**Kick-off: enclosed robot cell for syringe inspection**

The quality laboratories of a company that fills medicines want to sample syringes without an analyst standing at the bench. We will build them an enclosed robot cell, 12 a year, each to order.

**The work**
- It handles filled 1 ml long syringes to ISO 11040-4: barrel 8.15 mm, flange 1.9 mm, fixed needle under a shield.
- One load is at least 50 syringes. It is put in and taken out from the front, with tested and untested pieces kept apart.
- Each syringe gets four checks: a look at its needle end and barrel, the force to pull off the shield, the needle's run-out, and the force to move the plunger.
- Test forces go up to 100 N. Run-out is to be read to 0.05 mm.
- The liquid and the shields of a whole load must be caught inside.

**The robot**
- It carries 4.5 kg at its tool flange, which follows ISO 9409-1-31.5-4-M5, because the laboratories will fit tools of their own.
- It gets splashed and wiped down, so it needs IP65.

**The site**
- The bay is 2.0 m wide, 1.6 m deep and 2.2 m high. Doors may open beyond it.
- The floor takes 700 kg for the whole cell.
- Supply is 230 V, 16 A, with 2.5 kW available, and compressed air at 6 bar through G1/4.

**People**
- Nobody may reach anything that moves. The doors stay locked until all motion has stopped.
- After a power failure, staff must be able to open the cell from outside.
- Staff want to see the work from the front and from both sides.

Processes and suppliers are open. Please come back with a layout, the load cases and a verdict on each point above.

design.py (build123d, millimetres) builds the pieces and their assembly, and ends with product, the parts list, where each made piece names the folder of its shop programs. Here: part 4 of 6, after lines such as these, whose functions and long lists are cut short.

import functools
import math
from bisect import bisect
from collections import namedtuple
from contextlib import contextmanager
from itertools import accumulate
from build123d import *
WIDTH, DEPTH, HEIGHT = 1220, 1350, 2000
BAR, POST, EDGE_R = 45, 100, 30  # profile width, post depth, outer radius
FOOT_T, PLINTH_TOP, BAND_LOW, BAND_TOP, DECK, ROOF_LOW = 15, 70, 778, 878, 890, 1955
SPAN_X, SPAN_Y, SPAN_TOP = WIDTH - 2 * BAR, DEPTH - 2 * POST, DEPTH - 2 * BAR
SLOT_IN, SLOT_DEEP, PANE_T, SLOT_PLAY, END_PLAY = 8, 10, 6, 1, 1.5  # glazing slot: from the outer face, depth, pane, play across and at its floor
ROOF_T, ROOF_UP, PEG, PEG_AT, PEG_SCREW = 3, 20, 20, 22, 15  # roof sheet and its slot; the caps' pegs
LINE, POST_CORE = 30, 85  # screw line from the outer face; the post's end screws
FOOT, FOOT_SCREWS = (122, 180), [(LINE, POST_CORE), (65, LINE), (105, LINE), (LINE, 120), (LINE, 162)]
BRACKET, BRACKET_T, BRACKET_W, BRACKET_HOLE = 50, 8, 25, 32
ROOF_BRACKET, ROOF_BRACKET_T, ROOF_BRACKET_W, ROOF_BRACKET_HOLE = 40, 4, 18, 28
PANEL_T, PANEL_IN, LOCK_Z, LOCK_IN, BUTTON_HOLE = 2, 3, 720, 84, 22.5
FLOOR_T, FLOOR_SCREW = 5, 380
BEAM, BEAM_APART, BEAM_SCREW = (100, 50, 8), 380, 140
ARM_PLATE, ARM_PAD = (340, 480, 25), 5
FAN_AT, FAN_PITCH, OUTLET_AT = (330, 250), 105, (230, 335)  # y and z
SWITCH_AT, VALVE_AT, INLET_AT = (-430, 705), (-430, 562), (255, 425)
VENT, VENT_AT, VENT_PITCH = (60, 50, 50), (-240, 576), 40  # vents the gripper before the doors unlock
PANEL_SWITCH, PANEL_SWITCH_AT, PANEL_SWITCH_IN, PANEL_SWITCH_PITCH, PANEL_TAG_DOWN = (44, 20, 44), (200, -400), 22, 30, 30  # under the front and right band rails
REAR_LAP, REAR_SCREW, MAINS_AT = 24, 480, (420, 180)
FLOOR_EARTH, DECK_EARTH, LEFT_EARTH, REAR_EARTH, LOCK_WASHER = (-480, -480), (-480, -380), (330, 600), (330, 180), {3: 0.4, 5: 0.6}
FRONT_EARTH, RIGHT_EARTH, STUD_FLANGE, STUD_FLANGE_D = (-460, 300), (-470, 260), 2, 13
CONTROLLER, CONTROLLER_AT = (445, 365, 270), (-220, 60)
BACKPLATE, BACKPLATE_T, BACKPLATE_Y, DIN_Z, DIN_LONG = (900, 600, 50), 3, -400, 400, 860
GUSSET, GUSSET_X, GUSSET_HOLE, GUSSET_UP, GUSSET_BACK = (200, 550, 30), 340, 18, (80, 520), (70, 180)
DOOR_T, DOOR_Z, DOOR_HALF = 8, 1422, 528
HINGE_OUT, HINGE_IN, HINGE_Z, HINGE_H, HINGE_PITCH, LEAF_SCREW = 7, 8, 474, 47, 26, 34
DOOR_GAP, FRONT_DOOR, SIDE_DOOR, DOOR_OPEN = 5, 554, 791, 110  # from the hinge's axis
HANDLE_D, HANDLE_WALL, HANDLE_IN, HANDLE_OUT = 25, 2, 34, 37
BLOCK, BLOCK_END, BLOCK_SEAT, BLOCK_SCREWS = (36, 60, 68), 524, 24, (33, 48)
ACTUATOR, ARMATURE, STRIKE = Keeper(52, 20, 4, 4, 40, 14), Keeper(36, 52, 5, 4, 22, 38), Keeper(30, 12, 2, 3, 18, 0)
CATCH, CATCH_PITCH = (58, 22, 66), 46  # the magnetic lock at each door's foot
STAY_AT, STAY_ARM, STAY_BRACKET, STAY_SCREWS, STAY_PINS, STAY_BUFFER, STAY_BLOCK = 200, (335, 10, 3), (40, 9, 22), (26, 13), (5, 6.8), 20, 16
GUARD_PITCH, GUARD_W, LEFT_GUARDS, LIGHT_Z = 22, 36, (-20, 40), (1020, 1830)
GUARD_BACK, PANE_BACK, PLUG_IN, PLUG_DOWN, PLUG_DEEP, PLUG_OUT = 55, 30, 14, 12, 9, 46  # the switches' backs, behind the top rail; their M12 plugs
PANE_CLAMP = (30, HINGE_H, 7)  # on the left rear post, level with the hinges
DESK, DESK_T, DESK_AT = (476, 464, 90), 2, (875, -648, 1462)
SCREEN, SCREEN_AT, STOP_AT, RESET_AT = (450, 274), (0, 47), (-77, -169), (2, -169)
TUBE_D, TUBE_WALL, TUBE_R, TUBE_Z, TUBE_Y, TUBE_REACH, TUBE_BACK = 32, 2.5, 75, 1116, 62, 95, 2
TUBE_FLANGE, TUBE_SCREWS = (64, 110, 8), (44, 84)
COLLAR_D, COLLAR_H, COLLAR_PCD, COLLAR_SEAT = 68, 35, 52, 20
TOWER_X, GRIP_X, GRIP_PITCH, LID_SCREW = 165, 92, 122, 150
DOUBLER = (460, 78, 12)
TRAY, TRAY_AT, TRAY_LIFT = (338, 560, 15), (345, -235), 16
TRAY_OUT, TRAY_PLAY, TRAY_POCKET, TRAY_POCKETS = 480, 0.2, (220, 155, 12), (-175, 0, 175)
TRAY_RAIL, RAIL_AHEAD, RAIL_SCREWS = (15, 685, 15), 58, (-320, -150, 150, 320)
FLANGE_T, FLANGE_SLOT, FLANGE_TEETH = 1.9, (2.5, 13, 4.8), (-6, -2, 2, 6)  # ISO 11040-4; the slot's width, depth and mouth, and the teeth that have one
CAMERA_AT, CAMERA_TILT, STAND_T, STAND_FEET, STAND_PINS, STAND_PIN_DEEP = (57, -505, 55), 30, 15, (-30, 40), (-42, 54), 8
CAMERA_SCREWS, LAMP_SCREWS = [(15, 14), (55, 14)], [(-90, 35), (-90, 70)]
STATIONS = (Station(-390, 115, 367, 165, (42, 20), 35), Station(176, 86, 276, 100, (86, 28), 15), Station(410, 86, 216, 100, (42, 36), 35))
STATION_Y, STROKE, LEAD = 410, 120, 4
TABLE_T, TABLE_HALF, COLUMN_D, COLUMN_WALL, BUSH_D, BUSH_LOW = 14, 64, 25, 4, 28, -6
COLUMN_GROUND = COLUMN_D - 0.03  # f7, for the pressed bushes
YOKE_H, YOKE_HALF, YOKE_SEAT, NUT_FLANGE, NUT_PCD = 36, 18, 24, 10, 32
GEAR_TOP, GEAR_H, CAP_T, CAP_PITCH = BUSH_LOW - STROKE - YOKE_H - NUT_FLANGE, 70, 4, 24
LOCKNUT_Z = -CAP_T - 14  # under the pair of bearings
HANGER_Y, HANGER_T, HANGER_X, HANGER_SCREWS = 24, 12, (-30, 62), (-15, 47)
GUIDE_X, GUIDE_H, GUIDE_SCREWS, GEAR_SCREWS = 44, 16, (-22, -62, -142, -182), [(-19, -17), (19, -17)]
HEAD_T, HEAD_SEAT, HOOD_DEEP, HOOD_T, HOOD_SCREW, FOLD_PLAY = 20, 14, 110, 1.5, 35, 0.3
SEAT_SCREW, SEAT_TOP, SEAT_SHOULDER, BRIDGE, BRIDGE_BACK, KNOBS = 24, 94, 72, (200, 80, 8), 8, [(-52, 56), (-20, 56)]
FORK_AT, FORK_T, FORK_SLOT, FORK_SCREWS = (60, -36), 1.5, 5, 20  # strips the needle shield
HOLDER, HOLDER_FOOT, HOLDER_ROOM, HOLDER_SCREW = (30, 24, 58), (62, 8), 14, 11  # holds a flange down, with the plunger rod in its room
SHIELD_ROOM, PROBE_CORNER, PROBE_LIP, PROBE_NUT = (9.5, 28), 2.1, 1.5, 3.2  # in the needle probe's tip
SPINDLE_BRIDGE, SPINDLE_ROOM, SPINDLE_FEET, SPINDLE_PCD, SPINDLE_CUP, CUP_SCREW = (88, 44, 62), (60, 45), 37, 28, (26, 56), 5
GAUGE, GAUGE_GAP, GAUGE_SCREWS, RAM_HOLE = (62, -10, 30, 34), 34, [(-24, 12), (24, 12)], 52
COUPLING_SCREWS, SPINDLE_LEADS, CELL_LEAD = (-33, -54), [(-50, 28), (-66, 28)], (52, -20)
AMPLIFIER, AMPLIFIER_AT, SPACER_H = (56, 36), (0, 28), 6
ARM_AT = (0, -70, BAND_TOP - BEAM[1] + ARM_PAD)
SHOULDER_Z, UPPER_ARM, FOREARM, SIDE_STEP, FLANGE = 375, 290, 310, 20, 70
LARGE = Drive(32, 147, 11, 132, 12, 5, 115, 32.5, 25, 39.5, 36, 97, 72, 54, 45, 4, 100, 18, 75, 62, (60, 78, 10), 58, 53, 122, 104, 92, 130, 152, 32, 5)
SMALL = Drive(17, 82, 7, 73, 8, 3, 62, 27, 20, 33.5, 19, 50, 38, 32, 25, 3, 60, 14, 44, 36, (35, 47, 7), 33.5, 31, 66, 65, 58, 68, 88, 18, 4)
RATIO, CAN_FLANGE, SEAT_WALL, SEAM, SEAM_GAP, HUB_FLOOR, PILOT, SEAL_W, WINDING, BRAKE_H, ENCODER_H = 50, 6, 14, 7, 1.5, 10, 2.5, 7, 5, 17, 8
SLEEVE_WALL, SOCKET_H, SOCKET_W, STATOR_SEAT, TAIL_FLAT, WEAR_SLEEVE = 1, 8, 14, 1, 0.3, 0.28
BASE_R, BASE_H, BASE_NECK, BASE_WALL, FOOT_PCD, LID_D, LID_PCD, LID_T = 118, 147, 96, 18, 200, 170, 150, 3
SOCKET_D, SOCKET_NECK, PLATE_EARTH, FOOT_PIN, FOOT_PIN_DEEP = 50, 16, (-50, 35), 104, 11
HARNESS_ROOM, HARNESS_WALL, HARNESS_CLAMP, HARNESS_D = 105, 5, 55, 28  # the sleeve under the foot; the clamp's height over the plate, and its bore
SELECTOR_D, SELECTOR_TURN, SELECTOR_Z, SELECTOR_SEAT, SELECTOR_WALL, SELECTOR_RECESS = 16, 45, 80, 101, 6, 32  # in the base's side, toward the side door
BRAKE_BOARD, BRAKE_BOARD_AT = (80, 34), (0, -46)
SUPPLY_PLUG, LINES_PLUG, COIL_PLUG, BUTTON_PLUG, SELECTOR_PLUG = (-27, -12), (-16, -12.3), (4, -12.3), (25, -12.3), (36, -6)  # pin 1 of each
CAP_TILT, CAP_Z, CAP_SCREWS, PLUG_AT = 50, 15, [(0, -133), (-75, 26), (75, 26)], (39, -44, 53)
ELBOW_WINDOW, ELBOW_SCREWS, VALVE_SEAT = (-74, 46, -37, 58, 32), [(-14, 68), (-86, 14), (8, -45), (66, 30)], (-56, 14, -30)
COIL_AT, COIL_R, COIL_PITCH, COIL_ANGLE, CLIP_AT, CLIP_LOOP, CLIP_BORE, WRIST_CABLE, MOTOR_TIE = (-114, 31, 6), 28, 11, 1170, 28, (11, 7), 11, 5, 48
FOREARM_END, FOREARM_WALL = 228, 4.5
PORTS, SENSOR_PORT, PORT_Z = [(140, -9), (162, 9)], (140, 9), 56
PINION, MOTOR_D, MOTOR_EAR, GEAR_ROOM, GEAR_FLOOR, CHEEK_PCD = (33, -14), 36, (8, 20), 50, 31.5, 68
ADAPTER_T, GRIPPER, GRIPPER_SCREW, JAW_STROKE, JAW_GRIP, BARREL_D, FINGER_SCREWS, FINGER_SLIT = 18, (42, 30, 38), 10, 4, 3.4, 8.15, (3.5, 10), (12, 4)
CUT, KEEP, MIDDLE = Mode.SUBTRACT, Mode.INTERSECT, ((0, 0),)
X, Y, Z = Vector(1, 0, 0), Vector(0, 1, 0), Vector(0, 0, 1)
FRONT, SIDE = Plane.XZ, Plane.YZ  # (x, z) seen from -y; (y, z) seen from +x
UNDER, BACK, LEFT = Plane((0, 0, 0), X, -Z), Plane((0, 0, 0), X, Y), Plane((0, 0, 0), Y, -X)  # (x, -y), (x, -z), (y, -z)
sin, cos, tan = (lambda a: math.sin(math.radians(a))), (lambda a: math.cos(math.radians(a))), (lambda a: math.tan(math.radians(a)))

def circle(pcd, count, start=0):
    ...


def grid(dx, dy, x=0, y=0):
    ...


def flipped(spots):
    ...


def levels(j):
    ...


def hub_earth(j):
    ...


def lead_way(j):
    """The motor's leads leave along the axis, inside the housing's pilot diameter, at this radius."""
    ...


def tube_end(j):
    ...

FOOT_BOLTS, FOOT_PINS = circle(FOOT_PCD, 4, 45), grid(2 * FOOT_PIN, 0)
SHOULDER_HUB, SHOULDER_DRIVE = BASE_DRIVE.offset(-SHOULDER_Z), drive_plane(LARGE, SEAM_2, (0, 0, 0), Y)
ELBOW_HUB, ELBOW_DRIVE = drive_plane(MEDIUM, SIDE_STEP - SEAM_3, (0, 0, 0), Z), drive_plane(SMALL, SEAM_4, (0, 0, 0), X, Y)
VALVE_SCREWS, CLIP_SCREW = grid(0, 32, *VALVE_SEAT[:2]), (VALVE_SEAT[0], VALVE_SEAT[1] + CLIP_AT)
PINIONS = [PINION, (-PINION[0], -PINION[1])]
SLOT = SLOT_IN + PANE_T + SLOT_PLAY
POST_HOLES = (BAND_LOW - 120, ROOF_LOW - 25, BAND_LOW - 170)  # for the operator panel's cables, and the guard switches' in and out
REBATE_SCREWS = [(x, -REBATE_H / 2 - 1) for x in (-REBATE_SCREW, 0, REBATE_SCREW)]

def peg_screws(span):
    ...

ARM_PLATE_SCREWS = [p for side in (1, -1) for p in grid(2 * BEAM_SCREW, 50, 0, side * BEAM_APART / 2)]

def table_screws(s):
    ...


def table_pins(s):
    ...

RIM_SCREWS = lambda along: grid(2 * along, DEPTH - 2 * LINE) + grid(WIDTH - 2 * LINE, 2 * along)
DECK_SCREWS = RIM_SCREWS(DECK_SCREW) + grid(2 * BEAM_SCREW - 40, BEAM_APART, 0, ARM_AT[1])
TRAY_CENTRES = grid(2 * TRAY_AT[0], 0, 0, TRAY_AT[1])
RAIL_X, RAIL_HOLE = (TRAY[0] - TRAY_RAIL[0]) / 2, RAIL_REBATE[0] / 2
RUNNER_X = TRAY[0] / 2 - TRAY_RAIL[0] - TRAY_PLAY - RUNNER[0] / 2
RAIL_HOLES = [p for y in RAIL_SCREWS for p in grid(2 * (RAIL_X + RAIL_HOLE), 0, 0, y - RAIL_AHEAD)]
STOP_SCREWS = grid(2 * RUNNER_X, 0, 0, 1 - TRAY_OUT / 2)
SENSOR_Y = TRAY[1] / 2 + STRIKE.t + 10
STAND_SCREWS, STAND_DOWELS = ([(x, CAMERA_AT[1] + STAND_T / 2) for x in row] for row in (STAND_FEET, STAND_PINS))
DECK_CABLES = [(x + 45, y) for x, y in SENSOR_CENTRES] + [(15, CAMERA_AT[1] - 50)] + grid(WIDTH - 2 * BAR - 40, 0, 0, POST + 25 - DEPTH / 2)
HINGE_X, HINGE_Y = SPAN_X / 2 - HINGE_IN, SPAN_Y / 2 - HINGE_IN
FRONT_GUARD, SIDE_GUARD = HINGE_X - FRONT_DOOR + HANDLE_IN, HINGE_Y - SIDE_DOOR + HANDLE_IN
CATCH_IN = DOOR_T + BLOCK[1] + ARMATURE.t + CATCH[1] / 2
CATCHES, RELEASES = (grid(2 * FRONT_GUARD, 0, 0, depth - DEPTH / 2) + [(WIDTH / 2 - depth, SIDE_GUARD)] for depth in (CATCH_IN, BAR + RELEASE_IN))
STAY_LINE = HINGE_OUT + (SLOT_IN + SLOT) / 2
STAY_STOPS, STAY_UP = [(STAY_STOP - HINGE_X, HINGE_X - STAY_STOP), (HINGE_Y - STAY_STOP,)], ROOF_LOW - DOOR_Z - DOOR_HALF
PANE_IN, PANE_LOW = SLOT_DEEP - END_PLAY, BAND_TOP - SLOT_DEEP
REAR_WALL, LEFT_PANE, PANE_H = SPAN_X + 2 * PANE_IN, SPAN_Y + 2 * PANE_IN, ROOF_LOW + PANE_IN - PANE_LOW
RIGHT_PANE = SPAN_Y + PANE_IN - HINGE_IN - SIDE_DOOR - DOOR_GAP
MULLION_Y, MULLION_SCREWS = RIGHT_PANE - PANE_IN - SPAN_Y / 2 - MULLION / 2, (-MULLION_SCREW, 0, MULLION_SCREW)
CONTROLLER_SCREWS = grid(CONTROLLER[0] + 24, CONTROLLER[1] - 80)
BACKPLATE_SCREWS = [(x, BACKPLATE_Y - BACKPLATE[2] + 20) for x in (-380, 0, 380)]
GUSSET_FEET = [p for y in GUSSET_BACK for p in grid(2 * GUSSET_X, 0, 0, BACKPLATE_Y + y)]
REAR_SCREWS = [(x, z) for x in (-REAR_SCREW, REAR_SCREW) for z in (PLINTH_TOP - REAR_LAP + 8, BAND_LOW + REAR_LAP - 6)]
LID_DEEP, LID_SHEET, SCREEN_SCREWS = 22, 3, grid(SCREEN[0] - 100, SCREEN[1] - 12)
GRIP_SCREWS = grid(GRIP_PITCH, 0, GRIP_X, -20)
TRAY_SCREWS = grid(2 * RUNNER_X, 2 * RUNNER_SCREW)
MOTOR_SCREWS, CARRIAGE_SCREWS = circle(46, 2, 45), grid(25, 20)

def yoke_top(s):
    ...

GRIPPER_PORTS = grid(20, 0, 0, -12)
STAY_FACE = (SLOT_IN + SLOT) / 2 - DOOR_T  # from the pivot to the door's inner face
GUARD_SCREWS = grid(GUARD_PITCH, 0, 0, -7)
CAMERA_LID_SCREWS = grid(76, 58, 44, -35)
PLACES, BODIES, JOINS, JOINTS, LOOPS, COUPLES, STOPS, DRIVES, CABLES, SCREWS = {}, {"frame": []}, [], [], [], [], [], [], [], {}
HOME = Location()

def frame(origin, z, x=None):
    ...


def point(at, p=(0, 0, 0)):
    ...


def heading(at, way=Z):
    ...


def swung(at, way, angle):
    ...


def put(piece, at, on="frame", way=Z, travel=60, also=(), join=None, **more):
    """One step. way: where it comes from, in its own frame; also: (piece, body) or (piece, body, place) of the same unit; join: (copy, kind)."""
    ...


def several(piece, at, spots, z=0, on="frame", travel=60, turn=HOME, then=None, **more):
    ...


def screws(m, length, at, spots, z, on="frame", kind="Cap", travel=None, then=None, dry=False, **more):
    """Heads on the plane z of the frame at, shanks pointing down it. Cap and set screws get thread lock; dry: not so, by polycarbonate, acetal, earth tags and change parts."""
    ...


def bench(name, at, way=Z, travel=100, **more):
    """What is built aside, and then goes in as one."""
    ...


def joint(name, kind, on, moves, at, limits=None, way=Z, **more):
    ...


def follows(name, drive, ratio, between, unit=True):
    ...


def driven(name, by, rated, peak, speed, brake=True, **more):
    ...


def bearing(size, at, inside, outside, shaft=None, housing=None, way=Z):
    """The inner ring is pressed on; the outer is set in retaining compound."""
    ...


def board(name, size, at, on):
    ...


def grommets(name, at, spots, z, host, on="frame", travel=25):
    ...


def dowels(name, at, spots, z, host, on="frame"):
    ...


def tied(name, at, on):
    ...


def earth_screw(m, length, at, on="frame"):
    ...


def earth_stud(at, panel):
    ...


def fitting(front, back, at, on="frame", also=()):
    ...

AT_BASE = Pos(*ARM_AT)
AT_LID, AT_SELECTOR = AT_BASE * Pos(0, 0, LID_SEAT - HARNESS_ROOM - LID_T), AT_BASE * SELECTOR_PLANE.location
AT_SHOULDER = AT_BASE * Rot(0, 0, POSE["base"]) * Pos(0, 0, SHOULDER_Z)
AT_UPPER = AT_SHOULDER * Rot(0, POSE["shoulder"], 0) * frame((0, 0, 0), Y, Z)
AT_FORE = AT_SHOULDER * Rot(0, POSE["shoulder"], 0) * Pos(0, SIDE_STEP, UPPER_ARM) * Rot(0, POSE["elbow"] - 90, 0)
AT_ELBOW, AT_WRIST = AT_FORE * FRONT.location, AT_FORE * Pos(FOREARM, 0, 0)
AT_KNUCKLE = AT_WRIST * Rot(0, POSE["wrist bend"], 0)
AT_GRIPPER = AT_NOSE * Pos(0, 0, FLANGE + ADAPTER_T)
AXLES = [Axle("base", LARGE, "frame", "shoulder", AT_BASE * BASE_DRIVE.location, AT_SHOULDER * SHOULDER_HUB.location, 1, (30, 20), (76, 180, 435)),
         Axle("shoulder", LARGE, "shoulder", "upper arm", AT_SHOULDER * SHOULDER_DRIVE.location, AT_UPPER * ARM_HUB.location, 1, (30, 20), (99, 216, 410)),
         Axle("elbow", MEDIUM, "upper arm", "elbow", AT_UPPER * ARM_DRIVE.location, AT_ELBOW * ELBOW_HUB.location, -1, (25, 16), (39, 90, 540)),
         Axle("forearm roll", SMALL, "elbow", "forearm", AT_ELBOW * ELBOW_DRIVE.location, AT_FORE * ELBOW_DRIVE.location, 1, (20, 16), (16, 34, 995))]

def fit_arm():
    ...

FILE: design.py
def fit_station(k, s):
    at, slide, spin = Pos(s.x, STATION_Y, DECK), f"slide {k}", f"screw {k}"
    size, wall, gear, yoke = "wide" if k == 1 else "narrow", at * FRONT.offset(-HANGER_Y).location, at * Pos(0, 0, GEAR_TOP), at * Pos(0, 0, yoke_top(s))
    head, cols, ends = at * Pos(0, 0, s.hood_z + 2), grid(2 * s.half, 0), (SIDE.location, Rot(0, 0, 180) * SIDE.location)
    dowels("Dowel 6x20", at, table_pins(s), BAND_TOP - DECK, "Deck-1")
    with bench(f"station {k}", at, travel=420):
        put("Hanger", wall)
        _, carriage = put("Guide rail", wall * Pos(GUIDE_X, 0, 0), also=[("Guide carriage", slide, wall * Pos(GUIDE_X, yoke_top(s) - YOKE_H / 2, 0))])
        screws(3, 12, wall, [(GUIDE_X, z) for z in GUIDE_SCREWS], 5.5, aside={carriage: [0, 0, sum(GUIDE_SCREWS) / 4 + YOKE_H / 2 - yoke_top(s)]})
        with bench(f"motor block {k}", wall):
            housing = put("Motor block", gear)
            rings = [bearing("708", gear * Pos(0, 0, LOCKNUT_Z + z), spin, "frame", housing=housing)[0] for z in (0, 7)]
            cap = put("Bearing cap", gear, travel=10)
            screws(4, 12, gear, grid(CAP_PITCH, CAP_PITCH), 0, kind="Countersunk")
        screws(6, 22, gear * BACK.location, flipped(GEAR_SCREWS), HANGER_Y + HANGER_T)
        with bench(f"yoke {k}", at, travel=220):
            carrier = put(f"Yoke {size}", yoke, slide)
            nut, screw = put("Ball nut", yoke * Pos(0, 0, -YOKE_H), slide, -Z, 140, [("Ball screw", spin, gear)])
            screws(4, 12, yoke * UNDER.location, grid(NUT_PCD, 0), YOKE_H + 5.5, slide)
        JOINS.extend([ring, screw, "press"] for ring in rings)
        screws(3, 16, yoke * FRONT.location, [(GUIDE_X + x, z - YOKE_H / 2) for x, z in CARRIAGE_SCREWS], 4, slide, travel=35)
        put("Screw locknut", gear * Pos(0, 0, LOCKNUT_Z), spin, -Z)
        put("Coupling", gear, spin, -Z)
        motor = put("Slide motor", gear * Pos(0, 0, -GEAR_H), way=-Z, also=[("Slide motor shaft", spin)])
        for z, d in zip(COUPLING_SCREWS, (6, 8)):
            screws(4, 5, gear * FRONT.location, [(0, z)], d / 2 + 5, spin, "Set", 25)
        screws(4, 12, gear * UNDER.location, flipped(MOTOR_SCREWS), GEAR_H + 5, travel=135)
        table = put(f"Station table {size}", at)
        bushes = several("Column bush", at, cols, TABLE_T, travel=30)
        JOINS.extend([bush, table, "press"] for bush in bushes)
        screws(6, 20, at, [(x, HANGER_Y + HANGER_T / 2) for x in HANGER_SCREWS], TABLE_T - 7)
        several(f"Column {k}", yoke, cols, -YOKE_SEAT, slide, 150)
        for end in ends:
            screws(6, 6, yoke * end, [(0, -YOKE_SEAT / 2)], s.half + COLUMN_GROUND / 2 + 6, slide, "Set")
        top, feet = at * Pos(0, 0, TABLE_T), grid(2 * SEAT_SCREW, 0)
        if k == 1:
            with bench("gauge bridge", top, -Y, 120):
                arch = put("Gauge bridge", top)
                put("Gauge back", top * FRONT.offset(-BRIDGE_BACK - BRIDGE[1] / 2 - HOOD_T).location, way=-Z, join=(arch, "weld"))
            grommets("Lead grommet", top, SPINDLE_LEADS, BRIDGE[2], table)
            floor = top * Pos(0, 0, BRIDGE[2])
            face, cup = floor * Pos(0, 0, SPINDLE_ROOM[1]), floor * Pos(0, 0, SPINDLE_BRIDGE[2])
            with bench("needle spindle", top, -Y, 70):
                bridge = put("Spindle bridge", floor)
                spindle = put("Spindle motor", face, way=-Z, travel=80, also=[("Spindle motor shaft", "needle spindle")])
                screws(3, 8, face, grid(SPINDLE_PCD, 0), 2.5, travel=25)
                ring, _ = bearing("6003", cup * Pos(0, 0, -10), "needle spindle", "frame", housing=bridge)
                grommets("Chuck sleeve", cup, MIDDLE, SPINDLE_CUP[1], put("Spindle cup", cup, "needle spindle", join=(ring, "glue")), "needle spindle")
                screws(4, 10, cup * FRONT.location, [(0, CUP_SCREW)], 12.5, "needle spindle", "Set")
                put("Needle gauge", cup)
                screws(3, 16, cup, GAUGE_SCREWS, 10, travel=45)
            screws(5, 40, floor, grid(2 * SPINDLE_FEET, 0), 20, travel=85, then=[-Y * 60])
            put("Apron", at * frame((0, -TABLE_HALF - HOOD_T, 0), Y, -X), way=-Z)
            screws(4, 8, at * FRONT.location, grid(140, 0, 0, TABLE_T / 2), TABLE_HALF + HOOD_T, kind="Button")
            joint("needle spindle", "hinge", "frame", "needle spindle", top)
            driven("needle spindle", spindle, 0.2, 0.4, 360, False)
        elif k == 2:
            put("Flange holder", top)
            screws(5, 20, top, feet, HOLDER_FOOT[1])
            ears, fork = grid(2 * HOLDER_SCREW, 0), HOLDER[2] + FLANGE_SLOT[0]
            several("Fork spacer", top, ears, HOLDER[2], travel=10)
            put("Flange fork", top * Pos(0, 0, fork), travel=10)
            screws(3, 10, top, ears, fork + FORK_T)
        else:
            put("Syringe seat", top)
            screws(5, 50, top, feet, 40, travel=110)
            several("Thumb screw", top * FRONT.location, KNOBS, 20, travel=20)
            put("Shield fork", top * Pos(0, 0, SEAT_SHOULDER), travel=30)
            screws(3, 8, top, grid(0, FORK_SCREWS, FORK_AT[0], 0), SEAT_SHOULDER + FORK_T, travel=35)
    screws(6, 16, at, table_screws(s), TABLE_T - 7, travel=26)
    if k == 3:
        JOINS.append([put("Catch tray", top, way=-Y, join=(table, "rests")), "Deck-1", "rests"])
    with bench(f"crosshead {k}", at):
        grommets("Lead grommet", head, [CELL_LEAD], HEAD_T, put(f"Crosshead {size}", head, slide), slide)
        put(f"Load cell {k}", head, slide, -Z)
        screws(6, 20, head, MIDDLE, HEAD_T - 7, slide, travel=35)
        nose = head * Pos(0, 0, -s.cell[1] - PROBE_NUT * (k == 2))
        if k == 2:  # it locks the probe with its slot toward the arm
            put("Probe locknut", nose, slide, -Z, 20)
        put(("Ram", "Needle probe", "Plunger probe")[k - 1], nose, slide, -Z, 20)
        board("Amplifier board", AMPLIFIER, head * Pos(*AMPLIFIER_AT, HEAD_T), slide)
    for end in ends:
        screws(6, 6, head * end, [(0, HEAD_SEAT / 2)], s.half + COLUMN_GROUND / 2 + 6, slide, "Set")
    lid = at * Pos(0, 0, s.hood_z + s.hood_h) * Rot(180, 0, 0)
    with bench(f"hood {k}", at):
        hood = put(f"Hood {size}", lid, slide)
        put(f"Hood back {size}", lid * FRONT.offset(HOOD_DEEP / 2 - HOOD_T).location, slide, join=(hood, "weld"))
    for end in ends:
        screws(4, 8, head * end, grid(2 * HOOD_SCREW, 0, 0, HEAD_T / 2), s.half + 21, slide, "Button")
    joint(slide, "slide", "frame", slide, at, (-s.raised, STROKE - s.raised))
    joint(spin, "hinge", "frame", spin, at)
    follows(spin, slide, -360 / LEAD, [screw, nut])
    STOPS.extend([{"joint": slide, "at": -s.raised, "between": [nut, cap]}, {"joint": slide, "at": STROKE - s.raised, "between": [carrier, bushes[0]]}])
    driven(slide, motor, 200, 600, 100)


def fit_door(name, pane, wide, upright, hand, k):
    """upright: on the hinges' axis, y into the cell; hand: 1 if the post lies toward +x; k: the door's number. Its free edge is locked at top and foot."""
    at, stay = upright if hand > 0 else upright * Rot(0, 180, 0), name + " stay"
    x, seat_z, hinges = hand * (HANDLE_IN - wide), BLOCK_END - BLOCK[2], grid(0, 2 * HINGE_Z)
    catch, pivot = upright * Pos(x, HINGE_OUT + CATCH_IN, DECK - DOOR_Z), upright * Pos(-hand * STAY_AT, STAY_LINE, DOOR_HALF)
    lying = pivot * Rot(0, 0, 90 + 90 * hand)
    put("Door catch", catch, travel=30)
    screws(4, 12, catch, grid(CATCH_PITCH, 0), 6, kind="Button", travel=80)
    with bench(name, upright, -Y, 130):
        put(pane, upright * frame((0, HINGE_OUT + DOOR_T * (hand < 0), 0), -Y * hand, X * hand), name)
        for _, z in hinges:
            put("Hinge wing", at * Pos(0, 0, z), name, -Y, also=[("Hinge leaf", "frame")])
            holes = at * BACK.location, grid(0, HINGE_PITCH, -LEAF_SCREW, -z)
            several("Washer M5", *holes, HINGE_OUT + DOOR_T, name, 10)
            screws(5, 14, *holes, HINGE_OUT + DOOR_T + 1, name, "Button")
        for low, high, y, turn in (("Bar block", "Bar block", HINGE_OUT, 180), ("Catch block", "Lock block", HINGE_OUT + DOOR_T, 0)):
            side = upright * Pos(x, y, 0) * Rot(0, 0, turn)
            ends = side * Pos(0, 0, -seat_z), side * Pos(0, 0, seat_z) * Rot(0, 180, 0)
            foot = put(low, ends[0], name, Y)
            put("Door bar", side * Pos(0, HANDLE_OUT, 0), name, join=(foot, "glue"))
            put(high, ends[1], name, -Z, 90)
        screws(5, 50, upright * BACK.location, [(x, end * (seat_z + s)) for end in (1, -1) for s in BLOCK_SCREWS], HINGE_OUT + DOOR_T + 32, name, travel=85, dry=True)
        for end, piece, keeper in zip(ends, ("Door armature", "Guard actuator"), (ARMATURE, ACTUATOR)):
            back = end * BACK.location * Pos(0, keeper.at, BLOCK[1])
            striker = put(piece, back, name, travel=10)
            screws(keeper.m, 12, back, grid(keeper.pitch, 0), keeper.t, name, "Countersunk")
        _, link = put("Stay bracket", pivot, name, also=[("Stay arm", stay, lying)])
        holes = pivot * FRONT.location, grid(STAY_SCREWS[0], 0, 0, -STAY_SCREWS[1])
        several("Washer M5", *holes, STAY_FACE + DOOR_T, name, 10)
        screws(5, 16, *holes, STAY_FACE + DOOR_T + 1, name, "Button")
    screws(5, 12, at * LEFT.location, [p for _, z in hinges for p in grid(0, HINGE_PITCH, HINGE_OUT + LINE, z)], -2, kind="Button")
    joint(name, "hinge", "frame", name, at, (0, DOOR_OPEN), holds_by="hand")  # it swings freely; shut, the magnet holds its foot and the guard switch locks its bolt
    joint(stay, "hinge", name, stay, pivot)
    LOOPS.append({"between": ["frame", stay], "at": point(lying, (STAY_ARM[0], 0, STAY_UP + SLOT_DEEP / 2)), "axis": heading(pivot), "type": "slot", "along": heading(lying, X)})
    STOPS.extend([{"joint": name, "at": 0, "between": [striker, f"Guard switch-{k}"]}, {"joint": name, "at": DOOR_OPEN, "between": [link, f"Stay buffer-{k}"]}])


def fit_tray(colour, centre, door):
    """A drawer: held down by the rails' lips, drawn home by the sensor's magnet, and freed for cleaning by its two stop screws."""
    at, name = Pos(*centre, DECK), colour.lower() + " tray"
    for turn in (0, 180):
        put(colour + " tray rail", at * Pos(0, -RAIL_AHEAD, 0) * Rot(0, 0, turn) * Pos(RAIL_X, 0, 0))
    screws(4, 25, at, RAIL_HOLES, TRAY_RAIL[2], kind="Countersunk")
    sensor = put("Tray sensor", at * Pos(0, SENSOR_Y, 0))
    screws(4, 16, at, grid(30, 0, 0, SENSOR_Y), 8, travel=45)
    with bench(name, at, -Y, 720):
        top = at * Pos(0, 0, TRAY_LIFT)
        put(colour + " tray carrier", top, name)
        put("Nest", top * Pos(0, 0, TRAY[2]), name)
        runners = [put("Tray runner", at * Rot(0, 0, turn) * Pos(RUNNER_X, 0, 0), name, -Z) for turn in (180, 0)]
        screws(5, 35, at * UNDER.location, TRAY_SCREWS, -6, name, travel=50, dry=True)
        grip, back = top * frame((0, -TRAY[1] / 2, TRAY[2] / 2), -Y), top * frame((0, TRAY[1] / 2, TRAY[2] / 2), Y)
        put("Bow handle", grip, name)
        screws(5, 20, grip, grid(GRIP_PITCH, 0), 10, name, travel=45)
        strike = put("Strike plate", back, name, travel=10)
        screws(STRIKE.m, 8, back, grid(STRIKE.pitch, 0), STRIKE.t, name, "Countersunk")
    stops = screws(6, 20, at * UNDER.location, flipped(STOP_SCREWS), DECK - BAND_TOP, travel=150, then=[-Y * 300])
    joint(name, "slide", "frame", name, at, (0, TRAY_OUT), -Y, after={door: DOOR_OPEN})
    STOPS.extend([{"joint": name, "at": 0, "between": [strike, sensor]}, {"joint": name, "at": TRAY_OUT, "between": [runners[0], stops[0]]}])


AT_CAMERA = frame((CAMERA_AT[0], CAMERA_AT[1], DECK + CAMERA_AT[2]), -Y) * Rot(0, 0, CAMERA_TILT)
AT_DESK, AT_TUBE = frame(DESK_AT, Y), Pos(WIDTH / 2, TUBE_Y - DEPTH / 2, TUBE_Z)
AT_DESK_FACE, AT_TOWER = frame(DESK_AT, -Y), Pos(DESK_AT[0] + TOWER_X, DESK_AT[1] + DESK[2] / 2, DESK_AT[2] + DESK[1] / 2)


def fit_desk():
    collar, under = AT_TUBE * Pos(TUBE_REACH, 0, DESK_AT[2] - DESK[1] / 2 - TUBE_Z), AT_DESK * BACK.offset(DESK[1] / 2).location
    grommets("Post grommet", AT_TUBE * SIDE.location, MIDDLE, 0, "Right front post-1")
    with bench("support tube", AT_TUBE, X):  # TIG welded
        pipe = put("Support tube", AT_TUBE)
        put("Tube flange", AT_TUBE * SIDE.location, way=-Z, join=(pipe, "weld"))
        put("Tube collar", collar, join=(pipe, "weld"))
    screws(6, 16, AT_TUBE * SIDE.location, grid(*TUBE_SCREWS), TUBE_FLANGE[2], kind="Button")
    with bench("operator housing", AT_DESK, -Y, 40):  # TIG welded and ground
        housing = put("Operator housing", AT_DESK)
        for turn in (0, 180):
            put("Operator housing side", AT_DESK * Rot(0, 0, turn) * SIDE.offset(DESK[0] / 2 - DESK_T).location, join=(housing, "weld"))
    doubler = put("Operator doubler", under * Pos(0, 0, -DESK_T - DOUBLER[2]), way=-Y, travel=100)
    screws(5, 25, collar, circle(COLLAR_PCD, 4, 45), DESK_T + DOUBLER[2])
    grommets("Post grommet", collar, MIDDLE, DESK_T + DOUBLER[2], doubler)
    put("Bow handle", under * Pos(GRIP_X, -20, 0))
    screws(5, 20, under, GRIP_SCREWS, 10, travel=45)
    put("Stop button collar", AT_DESK_FACE * Pos(*STOP_AT))
    fitting("Stop button", "Stop button contacts", AT_DESK_FACE * Pos(*STOP_AT))
    fitting("Reset button bezel", "Reset button contacts", AT_DESK_FACE * Pos(*RESET_AT), also=["Reset button"])
    fitting("Tower stem", "Tower nut", AT_TOWER, also=["Tower green lamp", "Tower amber lamp", "Tower red lamp", "Tower cap"])
    put("Panel PC", AT_DESK_FACE * Pos(*SCREEN_AT), travel=70, also=[("Touch screen", "frame")], join=("Touch screen-1", "glue"))
    screws(4, 6, AT_DESK_FACE * Pos(*SCREEN_AT) * UNDER.location, SCREEN_SCREWS, DESK_T, kind="Button", travel=90)
    put("Operator housing lid", AT_DESK * Pos(0, 0, DESK[2]) * Rot(180, 0, 0), way=-Z)
    for turn in (0, 180):
        screws(3, 6, AT_DESK * Rot(0, 0, turn) * SIDE.location, grid(2 * LID_SCREW, 0, 0, DESK[2] - 14), DESK[0] / 2, kind="Button")


# Front, right, rear, left: x along the side, y into the cell
SIDES = [Rot(0, 0, 90 * k) * Pos(0, -(DEPTH, WIDTH)[k % 2] / 2, 0) for k in range(4)]
AT_PANELS = [side * FRONT.offset(-PANEL_IN).location for side in SIDES]
AT_REAR, AT_AIR, AT_FAN = SIDES[2] * FRONT.location, AT_PANELS[1] * Pos(*INLET_AT), AT_PANELS[3] * Pos(-FAN_AT[0], FAN_AT[1], -PANEL_T)
AT_SWITCH, AT_VALVE = (AT_PANELS[3] * Pos(-y, z) for y, z in (SWITCH_AT, VALVE_AT))
AT_MAINS = AT_REAR * Pos(*MAINS_AT, PANEL_T)
AT_VENT = AT_PANELS[3] * Pos(-VENT_AT[0], VENT_AT[1], -PANEL_T)
AT_PANEL_SWITCHES = [side * Pos(x, PANEL_SWITCH_IN, BAND_LOW) * UNDER.location for side, x in zip(SIDES, PANEL_SWITCH_AT)]
AT_FLOOR = Pos(0, 0, PLINTH_TOP + FLOOR_T)
AT_MULLION = SIDES[1] * Pos(MULLION_Y, SLOT_IN + PANE_T, 0)
AT_DIN = AT_FLOOR * frame((0, BACKPLATE_Y - BACKPLATE_T, DIN_Z), -Y)
# Earth tags, their z off the metal
EARTHS = [AT_FLOOR * Pos(*FLOOR_EARTH), Pos(*DECK_EARTH, BAND_TOP) * UNDER.location * Rot(0, 0, 90)]
STUDS = [inside * Pos(*spot, -STUD_FLANGE) * UNDER.location * Rot(0, 0, turn) for inside, spot, turn
         in zip([AT_REAR if k == 2 else at * Pos(0, 0, -PANEL_T) for k, at in enumerate(AT_PANELS)], (FRONT_EARTH, RIGHT_EARTH, REAR_EARTH, LEFT_EARTH), (-90, -90, -90, 90))]
# Switchgear from left to right: width, height, depth
MODULES = {"Terminal block": (60, 60, 50), "Circuit breaker": (36, 85, 75), "Contactor": (45, 85, 90), "Safety relay": (23, 100, 115), "Guard terminals": (50, 60, 50), "Power supply": (60, 125, 120),
           "Circuit protector": (36, 90, 110), "PLC": (130, 100, 80), "Spindle driver": (23, 100, 110), "Network switch": (35, 110, 80), "Drive breaker": (18, 85, 75), "Servo drive": (50, 160, 135)}
MODULE_ROW = [name for name in MODULES for _ in range({"Contactor": 2, "Servo drive": 3}.get(name, 1))]
MODULE_X = [x - MODULES[name][0] / 2 + 32 - DIN_LONG / 2 for name, x in zip(MODULE_ROW, accumulate(MODULES[name][0] + 6 for name in MODULE_ROW))]
GUARDS = [(-FRONT_GUARD, FRONT_GUARD), (SIDE_GUARD,), (), tuple(-y for y in LEFT_GUARDS)]
# The five switches, from the left pane's rear one round to the side door's: the socket that takes each one's plug, and the one that is capped
GUARD_PLUGS, GUARD_CAPS = ([SIDES[k] * frame((x + way * side * GUARD_W / 2, BAR + back - PLUG_IN, ROOF_LOW - PLUG_DOWN), X * way * side) for k, x, side, back
                            in ((3, GUARDS[3][1], -1, PANE_BACK), (3, GUARDS[3][0], 1, PANE_BACK), (0, -FRONT_GUARD, -1, GUARD_BACK), (0, FRONT_GUARD, 1, GUARD_BACK), (1, SIDE_GUARD, -1, GUARD_BACK))] for way in (1, -1))


def fit_bracket(corner, away, **way_in):
    at = frame(point(corner), -Z, Vector(heading(corner, away)).cross(-Z))
    put("Corner bracket", at, way=Y)
    screws(8, 20, at * BACK.location, [(0, -BRACKET_HOLE)], BRACKET_T, **way_in)
    return at


def fit_cabinet():
    corners = [("Left front", 1, 0, -1, -1), ("Right front", -1, 0, 1, -1), ("Right rear", 1, 180, 1, 1), ("Left rear", -1, 180, -1, 1)]
    corners = [(name, hand, Pos(x * WIDTH / 2, y * DEPTH / 2, 0) * Rot(0, 0, turn)) for name, hand, turn, x, y in corners]
    put("Floor sheet", Pos(0, 0, PLINTH_TOP))
    for name, side in zip(("Front", "Side", "Rear", "Side"), SIDES):
        put(name + " plinth rail", side * Pos(0, 0, FOOT_T), way=-Z)
    screws(5, 12, AT_FLOOR, RIM_SCREWS(FLOOR_SCREW), 0, kind="Button")
    for name, hand, at in corners:
        put(name + " post", at, travel=100)
        put("Left foot plate" if hand > 0 else "Right foot plate", at, way=-Z)
        screws(8, 30, at * UNDER.location, [(hand * x, -y) for x, y in FOOT_SCREWS], 0, kind="Countersunk")
    put("Arm controller", AT_FLOOR * Pos(*CONTROLLER_AT))
    screws(5, 8, AT_FLOOR * Pos(*CONTROLLER_AT), CONTROLLER_SCREWS, 3)
    put("Backplate", AT_FLOOR * frame((0, BACKPLATE_Y, 0), -Y, -Z), way=-X)
    screws(5, 8, AT_FLOOR, BACKPLATE_SCREWS, BACKPLATE_T)
    for x, _ in grid(2 * GUSSET_X, 0):
        put("Backplate gusset", AT_FLOOR * Pos(x - GUSSET_HOLE, BACKPLATE_Y, 0) * SIDE.location, way=Y)
    screws(5, 8, AT_FLOOR, GUSSET_FEET, BACKPLATE_T)
    screws(5, 8, AT_DIN, [p for z in GUSSET_UP for p in grid(2 * GUSSET_X, 0, 0, z - DIN_Z)], 0)
    earth_screw(5, 8, EARTHS[0])
    rail = put("DIN rail", AT_DIN)
    screws(5, 10, AT_DIN, grid(DIN_LONG - 30, 0), 1, kind="Button")
    several("Nut M5", AT_DIN * UNDER.location, grid(DIN_LONG - 30, 0), BACKPLATE_T, travel=15)
    for name, x in zip(MODULE_ROW, MODULE_X):  # each slides on from the rail's right end and is held by its own sprung foot
        put(name, AT_DIN * Pos(x, 0, 0), way=X, travel=round(DIN_LONG / 2 + 70 - x), join=(rail, "clamp"))
    brackets = [fit_bracket(at * Pos(*spot, BAND_LOW), away) for _, hand, at in corners for spot, away in (((hand * BAR, LINE), X * hand), ((hand * LINE, POST), Y))]
    for name, side in zip(("Front", "Right", "Rear", "Left"), SIDES):
        put(name + " band rail", side * Pos(0, 0, BAND_LOW), travel=1200)
    for x, y in grid(0, BEAM_APART, 0, ARM_AT[1]):
        brackets += [fit_bracket(Pos(side * SPAN_X / 2, y, BAND_TOP - BEAM[1]), X * -side, travel=80, then=[Z * 1200]) for side in (1, -1)]
        put("Cross beam", Pos(x, y, BAND_TOP - BEAM[1] / 2))
    for at in brackets:
        x, y, _ = at.position
        screws(8, 20, at, [(0, BRACKET_HOLE)], BRACKET_T, travel=90, then=[Y * y / 5 if abs(y) > DEPTH / 2 - BAR else X * x / 4])
    under = Pos(*ARM_AT[:2], BAND_TOP - BEAM[1])
    put("Arm plate", under, way=-Z, travel=100)
    screws(8, 35, under * UNDER.location, ARM_PLATE_SCREWS, ARM_PLATE[2], travel=85, then=[Y * DEPTH])
    with bench("deck", HOME, travel=1100):
        grommets("Deck grommet", HOME, DECK_CABLES + CATCHES, DECK, put("Deck", Pos(0, 0, BAND_TOP)))
        earth_screw(5, 8, EARTHS[1])
        put("Mullion", AT_MULLION)
        screws(6, 25, Pos(0, 0, BAND_TOP) * UNDER.location, [(WIDTH / 2 - LINE, -MULLION_Y)], 0, kind="Countersunk")
    grommets("Post grommet", Pos(WIDTH / 2 - BAR, AT_TUBE.position.Y, 0) * LEFT.location, [(0, -z) for z in POST_HOLES], 0, "Right front post-1")
    screws(6, 25, Pos(0, 0, DECK), DECK_SCREWS, 0, kind="Countersunk")
    return corners


def fit_panels():
    """Three stand in the plinth's slot and are swung in against the band's lip. Front and right are the service doors: unlocked, a plunger tips each one out."""
    for k, name in ((0, "Front panel"), (1, "Right panel"), (3, "Left panel")):
        at, lip = AT_PANELS[k], [(x, BAND_LOW + z) for x, z in REBATE_SCREWS]
        if k < 2:
            several("Panel ejector", at, lip[1:2], -PANEL_T, travel=20)
            put("Panel switch", AT_PANEL_SWITCHES[k], travel=60)
            screws(4, 16, AT_PANEL_SWITCHES[k], grid(PANEL_SWITCH_PITCH, 0), 8, travel=65)
        with bench(name.lower(), at, Y, 10, then=[Vector(heading(at)) * 150], turn=swung(at * Pos(0, PLINTH_TOP), X, 3)):
            panel = put(name, at)
            earth_stud(STUDS[k], panel)
            if k < 2:
                put("Pane tag", at * Pos(PANEL_SWITCH_AT[k], BAND_LOW - PANEL_TAG_DOWN, -PANEL_T) * UNDER.location, travel=10, join=(panel, "glue"))
            if k == 1:
                fitting("Air inlet", "Air service unit", AT_AIR)
            if k == 3:
                fitting("Main switch knob", "Main switch", AT_SWITCH)
                fitting("Dump valve knob", "Dump valve", AT_VALVE)
                put("Filter fan", AT_FAN, way=-Z)
                screws(4, 10, AT_FAN, grid(FAN_PITCH, FAN_PITCH), PANEL_T, kind="Button")
                put("Vent valve", AT_VENT, way=-Z)
                screws(4, 10, AT_VENT, grid(VENT_PITCH, 0), PANEL_T, kind="Button")
        if k == 3:
            screws(5, 10, at, lip, 0, kind="Button")
        for spot in grid((SPAN_X, SPAN_Y)[k % 2] - 2 * LOCK_IN, 0, 0, LOCK_Z) * (k < 2):
            put("Panel lock", at * Pos(*spot))
            put("Panel lock tongue", at * Pos(*spot), way=-Z, travel=80, then=[-Z * 320, Y * DEPTH], turn=swung(at * Pos(*spot), Z, math.copysign(90, -spot[0])))
    with bench("rear panel", AT_REAR):
        earth_stud(STUDS[2], put("Rear panel", AT_REAR))
        fitting("Mains inlet", "Mains inlet terminals", AT_MAINS)
    screws(5, 10, AT_REAR, REAR_SCREWS, PANEL_T, kind="Button")


def fit_roof():
    rails = ("Front top rail", "Right top rail", "Rear top rail", "Left top rail")
    tops = [side * Pos(0, 0, ROOF_LOW) for side in SIDES]

    def pin_caps(k):
        screws(5, 25, tops[k] * UNDER.location, flipped(peg_screws((SPAN_X, SPAN_TOP)[k % 2])), 0, kind="Set")

    def end_rail(k):
        put(rails[k], tops[k])
        for side, turn, way in ((-1, 0, -X), (1, 90, -Y)):
            put("Corner cap", tops[k] * Pos(side * SPAN_X / 2, BAR, 0) * Rot(0, 0, turn), way=way)
        pin_caps(k)

    with bench("roof frame", HOME):
        end_rail(0)
        put(rails[1], tops[1], way=X)
        put(rails[3], tops[3], way=-X)
        put("Roof", Pos(0, 0, ROOF_LOW + ROOF_UP), way=Y, travel=DEPTH)
        with bench("rear top rail", HOME, Y):
            end_rail(2)
        JOINS.extend(["Roof-1", rail + "-1", "rests"] for rail in rails)
        pin_caps(1)
        pin_caps(3)
        for top, span in zip(tops, (SPAN_X, SPAN_TOP) * 2):  # the corners are joined in metal
            at = top * frame((-span / 2, BAR, ROOF_UP / 2), Y, Z)
            put("Roof bracket", at, way=Y + Z, travel=30)
            for leg, spot in ((at, (0, ROOF_BRACKET_HOLE)), (at * BACK.location, (0, -ROOF_BRACKET_HOLE))):
                screws(5, 12, leg, [spot], ROOF_BRACKET_T, kind="Button", travel=14)
        for top, spots in zip(tops, GUARDS):
            for x in spots:
                put("Pane switch" if top is tops[3] else "Guard switch", top * Pos(x, BAR, 0), way=Y)
                screws(5, 16, top * Pos(x, BAR, 0) * BACK.location, GUARD_SCREWS, 8, travel=70)
        for piece, sockets in (("Switch plug", GUARD_PLUGS), ("Socket cap", GUARD_CAPS)):
            for at in sockets:
                put(piece, at, travel=12)
        for top, spots in zip(tops, STAY_STOPS):
            for x in spots:
                at = top * frame((x, SLOT, SLOT_DEEP / 2), Y, X * math.copysign(1, -x))
                put("Stay stop", at, way=Y * math.copysign(1, -x), travel=20, also=[("Stay buffer", "frame")])
                screws(4, 35, at, MIDDLE, BAR - SLOT)
        grommets("Roof plug", HOME, RELEASES, ROOF_LOW + ROOF_UP + ROOF_T, "Roof-1")
    screws(6, 60, Pos(0, 0, HEIGHT), grid(WIDTH - 2 * LINE, DEPTH - 2 * POST_CORE) + [(WIDTH / 2 - LINE, MULLION_Y)], 0, kind="Countersunk")

def fit_cell():
    corners = fit_cabinet()
    dowels("Dowel 8x24", AT_BASE, FOOT_PINS, -14, "Arm plate-1")
    with bench("arm", HOME, travel=250):
        fit_arm()
    screws(12, 50, AT_BASE * UNDER.location, FOOT_BOLTS, ARM_PLATE[2] + ARM_PAD, travel=HARNESS_ROOM + 35, then=[Y * DEPTH])
    for k, s in enumerate(STATIONS):
        fit_station(k + 1, s)
    stand = frame((0, CAMERA_AT[1] + STAND_T, DECK), -Y)
    dowels("Dowel 5x14", HOME, STAND_DOWELS, DECK - 7, "Deck-1")
    with bench("camera", HOME):
        put("Camera stand", stand)
        put("Camera", AT_CAMERA, also=[("Camera lid", "frame")])
        screws(3, 12, AT_CAMERA * BACK.location, CAMERA_LID_SCREWS, 82, travel=25)
        put("Backlight", AT_CAMERA)
        screws(5, 25, AT_CAMERA * UNDER.location, flipped(CAMERA_SCREWS + LAMP_SCREWS), STAND_T)
    screws(6, 25, Pos(0, 0, BAND_TOP) * UNDER.location, flipped(STAND_SCREWS), 0, travel=150, then=[-Y * 300])
    fit_tray("Red", TRAY_CENTRES[0], "left door")
    fit_tray("Blue", TRAY_CENTRES[1], "right door")
    for _, hand, at in corners[:2]:
        face = at * frame((hand * LINE, POST, sum(LIGHT_Z) / 2), Y)
        put("Light bar", face)
        screws(5, 20, face, grid(0, LIGHT_Z[1] - LIGHT_Z[0]), 11, travel=60)
    for name, side, x in (("Rear wall", 2, 0), ("Left pane", 3, 0), ("Right pane", 1, (RIGHT_PANE - SPAN_Y) / 2 - PANE_IN)):
        at = SIDES[side] * frame((x, SLOT_IN + PANE_T, PANE_LOW + PANE_H / 2), -Y)
        put(name, at, way=Y, travel=1100, join=(name.split()[0] + " band rail-1", "glue"))
    edge = AT_MULLION * FRONT.location, [(0, PANE_LOW + PANE_H / 2 + z) for z in MULLION_SCREWS]
    several("Washer M5", *edge, PANE_T, travel=10)
    screws(5, 14, *edge, PANE_T + 1, kind="Button")
    for x in GUARDS[3]:  # the cell stops if the left pane is knocked out of its slots
        put("Pane tag", SIDES[3] * frame((x, SLOT_IN + PANE_T, ROOF_LOW - 50), Y), travel=10, join=("Left pane-1", "glue"))
    for z in (DOOR_Z - HINGE_Z, DOOR_Z + HINGE_Z):
        clamp = frame((LINE - WIDTH / 2, DEPTH / 2 - POST, z), -Y)
        put("Pane clamp", clamp, travel=15)
        screws(5, 16, clamp, grid(0, HINGE_PITCH), PANE_CLAMP[2], kind="Button")
    fit_door("left door", "Front door", FRONT_DOOR, SIDES[0] * Pos(-HINGE_X, -HINGE_OUT, DOOR_Z), -1, 1)
    fit_door("right door", "Front door", FRONT_DOOR, SIDES[0] * Pos(HINGE_X, -HINGE_OUT, DOOR_Z), 1, 2)
    fit_door("side door", "Side door", SIDE_DOOR, SIDES[1] * Pos(HINGE_Y, -HINGE_OUT, DOOR_Z), 1, 3)
    fit_roof()
    fit_desk()
    fit_panels()
    wire_arm()
    wire_cell()


# ---------------------------------------------------------------- cables and hoses
def via(on, at, *points):
    """Points (x, y, z, heading) in the frame at."""
    return [[on, point(at, p[:3]), heading(at, Vector(p[3]))] for p in points]


def backward(run):
    return [[on, p, [-v for v in way]] for on, p, way in run[::-1]]


def cable(d, finish, *runs):
    CABLES.append({"d": d, "finish": finish, "through": [p for run in runs for p in run]})


POWER, SIGNAL, MAINS, HOSE, EARTH = "#e8741c rubber", "grey rubber", "black rubber", "white rubber", "#8fb020 rubber"


def beside(offset, *points):
    """The points of a line that runs at offset from the first of those given, and keeps its place beside them."""
    line, before = [], Vector(points[0][3])
    for *p, way in points:
        if before.cross(Vector(way)).length > 1e-6:
            offset = offset.rotate(Axis((0, 0, 0), before.cross(Vector(way))), before.get_angle(Vector(way)))
        line.append((*(Vector(*p) + offset), before := Vector(way)))
    return line


def helix(on, r, pitch, angles):
    return [(*on.from_local_coords((r * cos(a), r * sin(a), pitch * (a - angles[0]) / 360)), on.x_dir * -sin(a) + on.y_dir * cos(a) + on.z_dir * (pitch / math.tau / r)) for a in angles]


def through_base(u, v):
    """From the socket through its clamp and axis 1, and round the shoulder's column: slack for the twist, and to let the connector plate down."""
    hub, turn = LARGE.outz + HUB_FLOOR, helix(Plane.XY.offset(-156), 44, 80, range(60, 226, 55))
    return (via("frame", AT_LID, (1.6 * u, 1.6 * v, SOCKET_NECK, Z), (u, v, HARNESS_CLAMP, Z), (u, v, HARNESS_ROOM + 20, Z))
            + via("shoulder", AT_SHOULDER, *beside(Vector(u, v), (0, 0, SHOULDER_HUB.origin.Z + hub - 4, Z), (26, -4, -180, (1, 0.6, 0.8)), *turn)))


def trunk(lane, joints):
    """From the base's socket through so many hollow joints, at lane beside their axes."""
    (u, v), tail = lane, [levels(a.j).tail - 1 for a in AXLES]
    top = [a.j.outz + HUB_FLOOR for a in AXLES]
    runs = [through_base(u, v),
            via("shoulder", AT_SHOULDER, (u, v * 0.3 - 56, -42, Z)) + via("shoulder", AXLES[1].at, (u, v, tail[1], Z)) + via("upper arm", AXLES[1].out, (u, v, top[1], Z)),
            via("upper arm", AT_UPPER, (55, u, 165 + v, X), (150, u, 178 + v, (1, 0, 0.3)), (UPPER_ARM - 40, u * 0.7, 205.5, X))
            + via("upper arm", AT_UPPER, (UPPER_ARM + 3 + v * 0.4, u * 0.7, 182, -Z)) + via("elbow", AT_ELBOW, (v * 0.75, u * 0.75, -54, Z))]
    return [p for run in runs[:joints] for p in run]


def into_forearm(v, w):
    return via("elbow", AT_ELBOW, (ELBOW_DRIVE.origin.X + tube_end(SMALL) - 1, v, w, X)) + via("forearm", AT_FORE, (110, -w, v, X))


def round_coil(out, along):
    """From axis 3 to the clip, and round the coil in the elbow's tail; out and along: of the coil's middle line."""
    x, y, z = CLIP_SCREW[0], CLIP_SCREW[1] + CLIP_LOOP[0], VALVE_SEAT[2] + CLIP_LOOP[1]
    turns = helix(Plane(COIL_AT, Y, X), COIL_R, COIL_PITCH, range(0, COIL_ANGLE + 1, 45))
    return via("elbow", AT_ELBOW, (-16, 27 + out, -34 + along, (-0.4, 1, 0.2)), *beside(Vector(0, out, along), (x + 5, y, z, -X), (x - 5, y, z, -X), (x - 30, y + 3, z + 1, (-1, 0.1, 0.2)), *turns, (-48, 6, 14, (1, -0.4, -0.7))))


def wire_arm():
    for a in AXLES:  # leads from windings and brake to the joint's socket, all inside the housing's diameter
        j, z = a.j, levels(a.j)
        lead = {5: 1.6, 4: 1.2}[j.way]
        for u, v in circle(1.25 * lead, 3):
            cable(lead, POWER, via(a.fixed, a.at * Pos(u, lead_way(j) + v), (0, 0, z.wall + 2, -Z), (0, 0, z.back - BRAKE_H, -Z)))
        cable(1.5, SIGNAL, via(a.fixed, a.at * Pos(0, j.brake / 2 - 2), (j.way / 2, 0, z.back - 9, (-0.6, 0, -1)), (0, 0, z.back - BRAKE_H, -Z)))
    socket = lambda a: via(a.fixed, a.at, (0, a.j.brake / 2 - 9, levels(a.j).tail - 4, Y))
    end_on = lambda a: via(a.fixed, a.at, (0, a.j.brake / 2 - 5, levels(a.j).tail - SOCKET_H, Z))
    cable(7, POWER, via("frame", AT_LID, (0, 20, SOCKET_NECK, Z), (-20, 32, 50, (-1, 0.2, 0.4)), *helix(Plane.XY.offset(54), 58, 24, range(180, 406, 45))), end_on(AXLES[0]))  # with a turn of slack
    cable(7, POWER, trunk((0, -9.5), 1), via("shoulder", AXLES[1].at, (0, LARGE.brake / 2 - 1.5, levels(LARGE).tail - 5, -Y)))
    cable(6, POWER, trunk((0, 10), 2), via("upper arm", AT_UPPER, (55, 0, 170, X), (200, 14, 196, (1, 0.2, 0.1)), (UPPER_ARM - 24, 4, 199, (1, -0.6, 0))), socket(AXLES[2]))
    cable(5, POWER, trunk((8.5, 3), 3), via("elbow", AT_ELBOW, (-24, -8, -30, (-1, -0.5, 0.7)), (-42, -14, 4, Z)), end_on(AXLES[3]))
    for side, lane, (y, z) in zip((1, -1), ((-8.5, 3), (0, -2.5)), PINIONS):  # axis 4 twists them over the 900 from clip to tie, by 300 degrees a metre at most
        held = y - (MOTOR_D + WRIST_CABLE) / 2 * side, z, X
        cable(WRIST_CABLE, POWER, trunk(lane, 3), round_coil(-2.6 * side, 0), into_forearm(0, -3.6 * side), via("forearm", AT_FORE, (122, 3.6 * side, z * 0.1, X), (FOREARM_END - MOTOR_TIE - 4, *held), (FOREARM_END - 30, *held)))
    cable(2, EARTH, via("frame", AT_LID, (-14, 16, SOCKET_NECK, Z)), via("frame", AT_LID * Pos(*PLATE_EARTH), (18, -8, 32, (-1, 0.5, 0)), (5, 0, 12.4, -Z)))
    for k, (a, lane) in enumerate(zip(AXLES, ((6, -3.5), (5, 7.5), (-5, 8), (-8, -4)))):  # an earth wire to each link
        (x, y), floor, way = hub_earth(a.j)[0], a.j.outz + HUB_FLOOR, trunk(lane, min(k + 1, 3)) + (round_coil(0, 3.4) + into_forearm(3.6, 3.6) if k == 3 else [])
        cable(2, EARTH, way, via(a.moving, a.out, (x + 5, y + 7, floor + 17.5, -Y), (x + 5, y, floor + 9.4, -Z)))
    valve = AT_ELBOW * Pos(*VALVE_SEAT)
    for v in (-3, -5.5):
        cable(1.5, SIGNAL, trunk((10, v), 3), via("elbow", valve, (30, v - 7, -3, (-1, 0, 0.6)), (7.5, v - 5, 6, -X)))
    cable(4, HOSE, trunk((0, 3.7), 3), via("elbow", valve, (32, -2, -3, (-1, 0.3, 0.6)), (7.5, 6, 6, -X)))
    board_top = AT_LID * Pos(*BRAKE_BOARD_AT, LID_T + SPACER_H + 1.6)
    plug = lambda x, y: via("frame", board_top, (x, y, 8, -Z))
    for k in range(2):  # the release button's pair
        cable(1.5, SIGNAL, backward(plug(BUTTON_PLUG[0] + 2 * k, BUTTON_PLUG[1])), via("frame", AT_LID, (10, -34, 36, (-0.5, 1, 0))), through_base(2 * k - 7, -9)[1:],
              via("shoulder", AT_SHOULDER, (25 + 2 * k, -48, -80, (0.4, 0, 1)), (PLUG_AT[0] + 4 * k - 2, PLUG_AT[1], PLUG_AT[2] - 8, Z)))
    for x, y in (SUPPLY_PLUG, LINES_PLUG, COIL_PLUG):  # between the socket and the brake board
        cable(4, SIGNAL, via("frame", AT_LID, (x / 3, -20, SOCKET_NECK, Z), (x * 0.7, -39, 37, (x / 60, -1, 0))), plug(x, y))
    cable(4, SIGNAL, via("frame", AT_SELECTOR, (11, 0, -SELECTOR_WALL - 8, X)), via("frame", AT_BASE, (22, 76, 52, (-0.4, 0, -1)), (30, 52, 10, (0.5, -0.5, -1))),
          via("frame", AT_LID, (58, 10, 92, (0, -1, -0.2)), (44, -44, 50, (-0.3, -0.5, -1))), plug(*SELECTOR_PLUG))
    ports = AT_GRIPPER * BACK.location

    def round_wrist(k):
        """Slack for axes 5 and 6: over the wrist, down its near side, under it and up to the gripper."""
        s = 4.2 * k
        return (via("forearm", AT_FORE, (225, -6 + s, 78, (1, 0, 0.2)), (286 + s, -30, 86, (0.6, -0.8, -0.3)), (290 + s, -72, 22, (0, -0.05, -1)), (300 + s, -66, -42, (0.3, 0.2, -1)))
                + via("knuckle", AT_KNUCKLE, (58 + s, -16, -66, (0.3, 1, 0)), (60, 36 + s, -26, (-0.1, 0.3, 1)), (54, 26 + s, 20, (0, -0.8, 0.6))))

    for k, ((x, y), (u, v)) in enumerate(zip(PORTS, GRIPPER_PORTS)):
        side = 2 * k - 1
        cable(3, HOSE, via("elbow", valve, (7.5, 7 * side - 6, 26, X)), into_forearm(4.6 * side, 0), via("forearm", AT_FORE, (x, y, PORT_Z - 15, Z)))
        cable(4, HOSE, via("forearm", AT_FORE, (x + 8, y, PORT_Z + 10.5, X), (x + 26, y, PORT_Z + 10.5, X)), round_wrist(k),
              via("flange", ports, (u, v + 24, GRIPPER[1] / 2 + 10.5, -Y), (u, v + 8, GRIPPER[1] / 2 + 10.5, -Y)))
    cable(2, "white rubber", trunk((-5, -3), 3), round_coil(0, -3.4), into_forearm(0, 0), via("forearm", AT_FORE, (*SENSOR_PORT, PORT_Z - 15, Z), (*SENSOR_PORT, PORT_Z + 6, Z), (165, 4, PORT_Z + 24, X)),
          round_wrist(2), via("flange", ports, (0, 10, GRIPPER[1] / 2 + 9, -Y), (0, -8, GRIPPER[1] / 2, -Z)))
    for k, across in ((0, Y), (2, X), (3, X + Z * 0.3)):
        _, p, way = round_wrist(1)[k]
        tied("Cable tie", frame(p, way, heading(AT_FORE, across)), "forearm")


def terminal(name, k=0, dx=0, side=1):
    """Ends on the top (side 1) or bottom of a module on the rail."""
    x = [x for n, x in zip(MODULE_ROW, MODULE_X) if n == name][k]
    return via("frame", AT_DIN, (x + dx, side * MODULES[name][1] / 2, 20, -Y * side))


def over_backplate(name, k=0, dx=0):
    end = terminal(name, k, dx)
    x, y, _ = end[0][1]
    return via("frame", HOME, (x, BACKPLATE_Y + 40, 715, -Y), (x, y - 12, 650, -Z)) + end


def link(d, finish, a, b, side=1):
    """A wire from one module to another, clear of those between."""
    start, end = backward(terminal(*a, side=side)), terminal(*b, side=side)
    (x0, y, _), x1 = start[0][1], end[0][1][0]
    way, z, r = math.copysign(1, x1 - x0), AT_DIN.position.Z + side * (105 + abs(x1 - x0) / 12), min(abs(x1 - x0) / 2 - 1, 30)
    cable(d, finish, start, via("frame", HOME, (x0 + way * r, y, z, X * way), (x1 - way * r, y, z, X * way)), end)
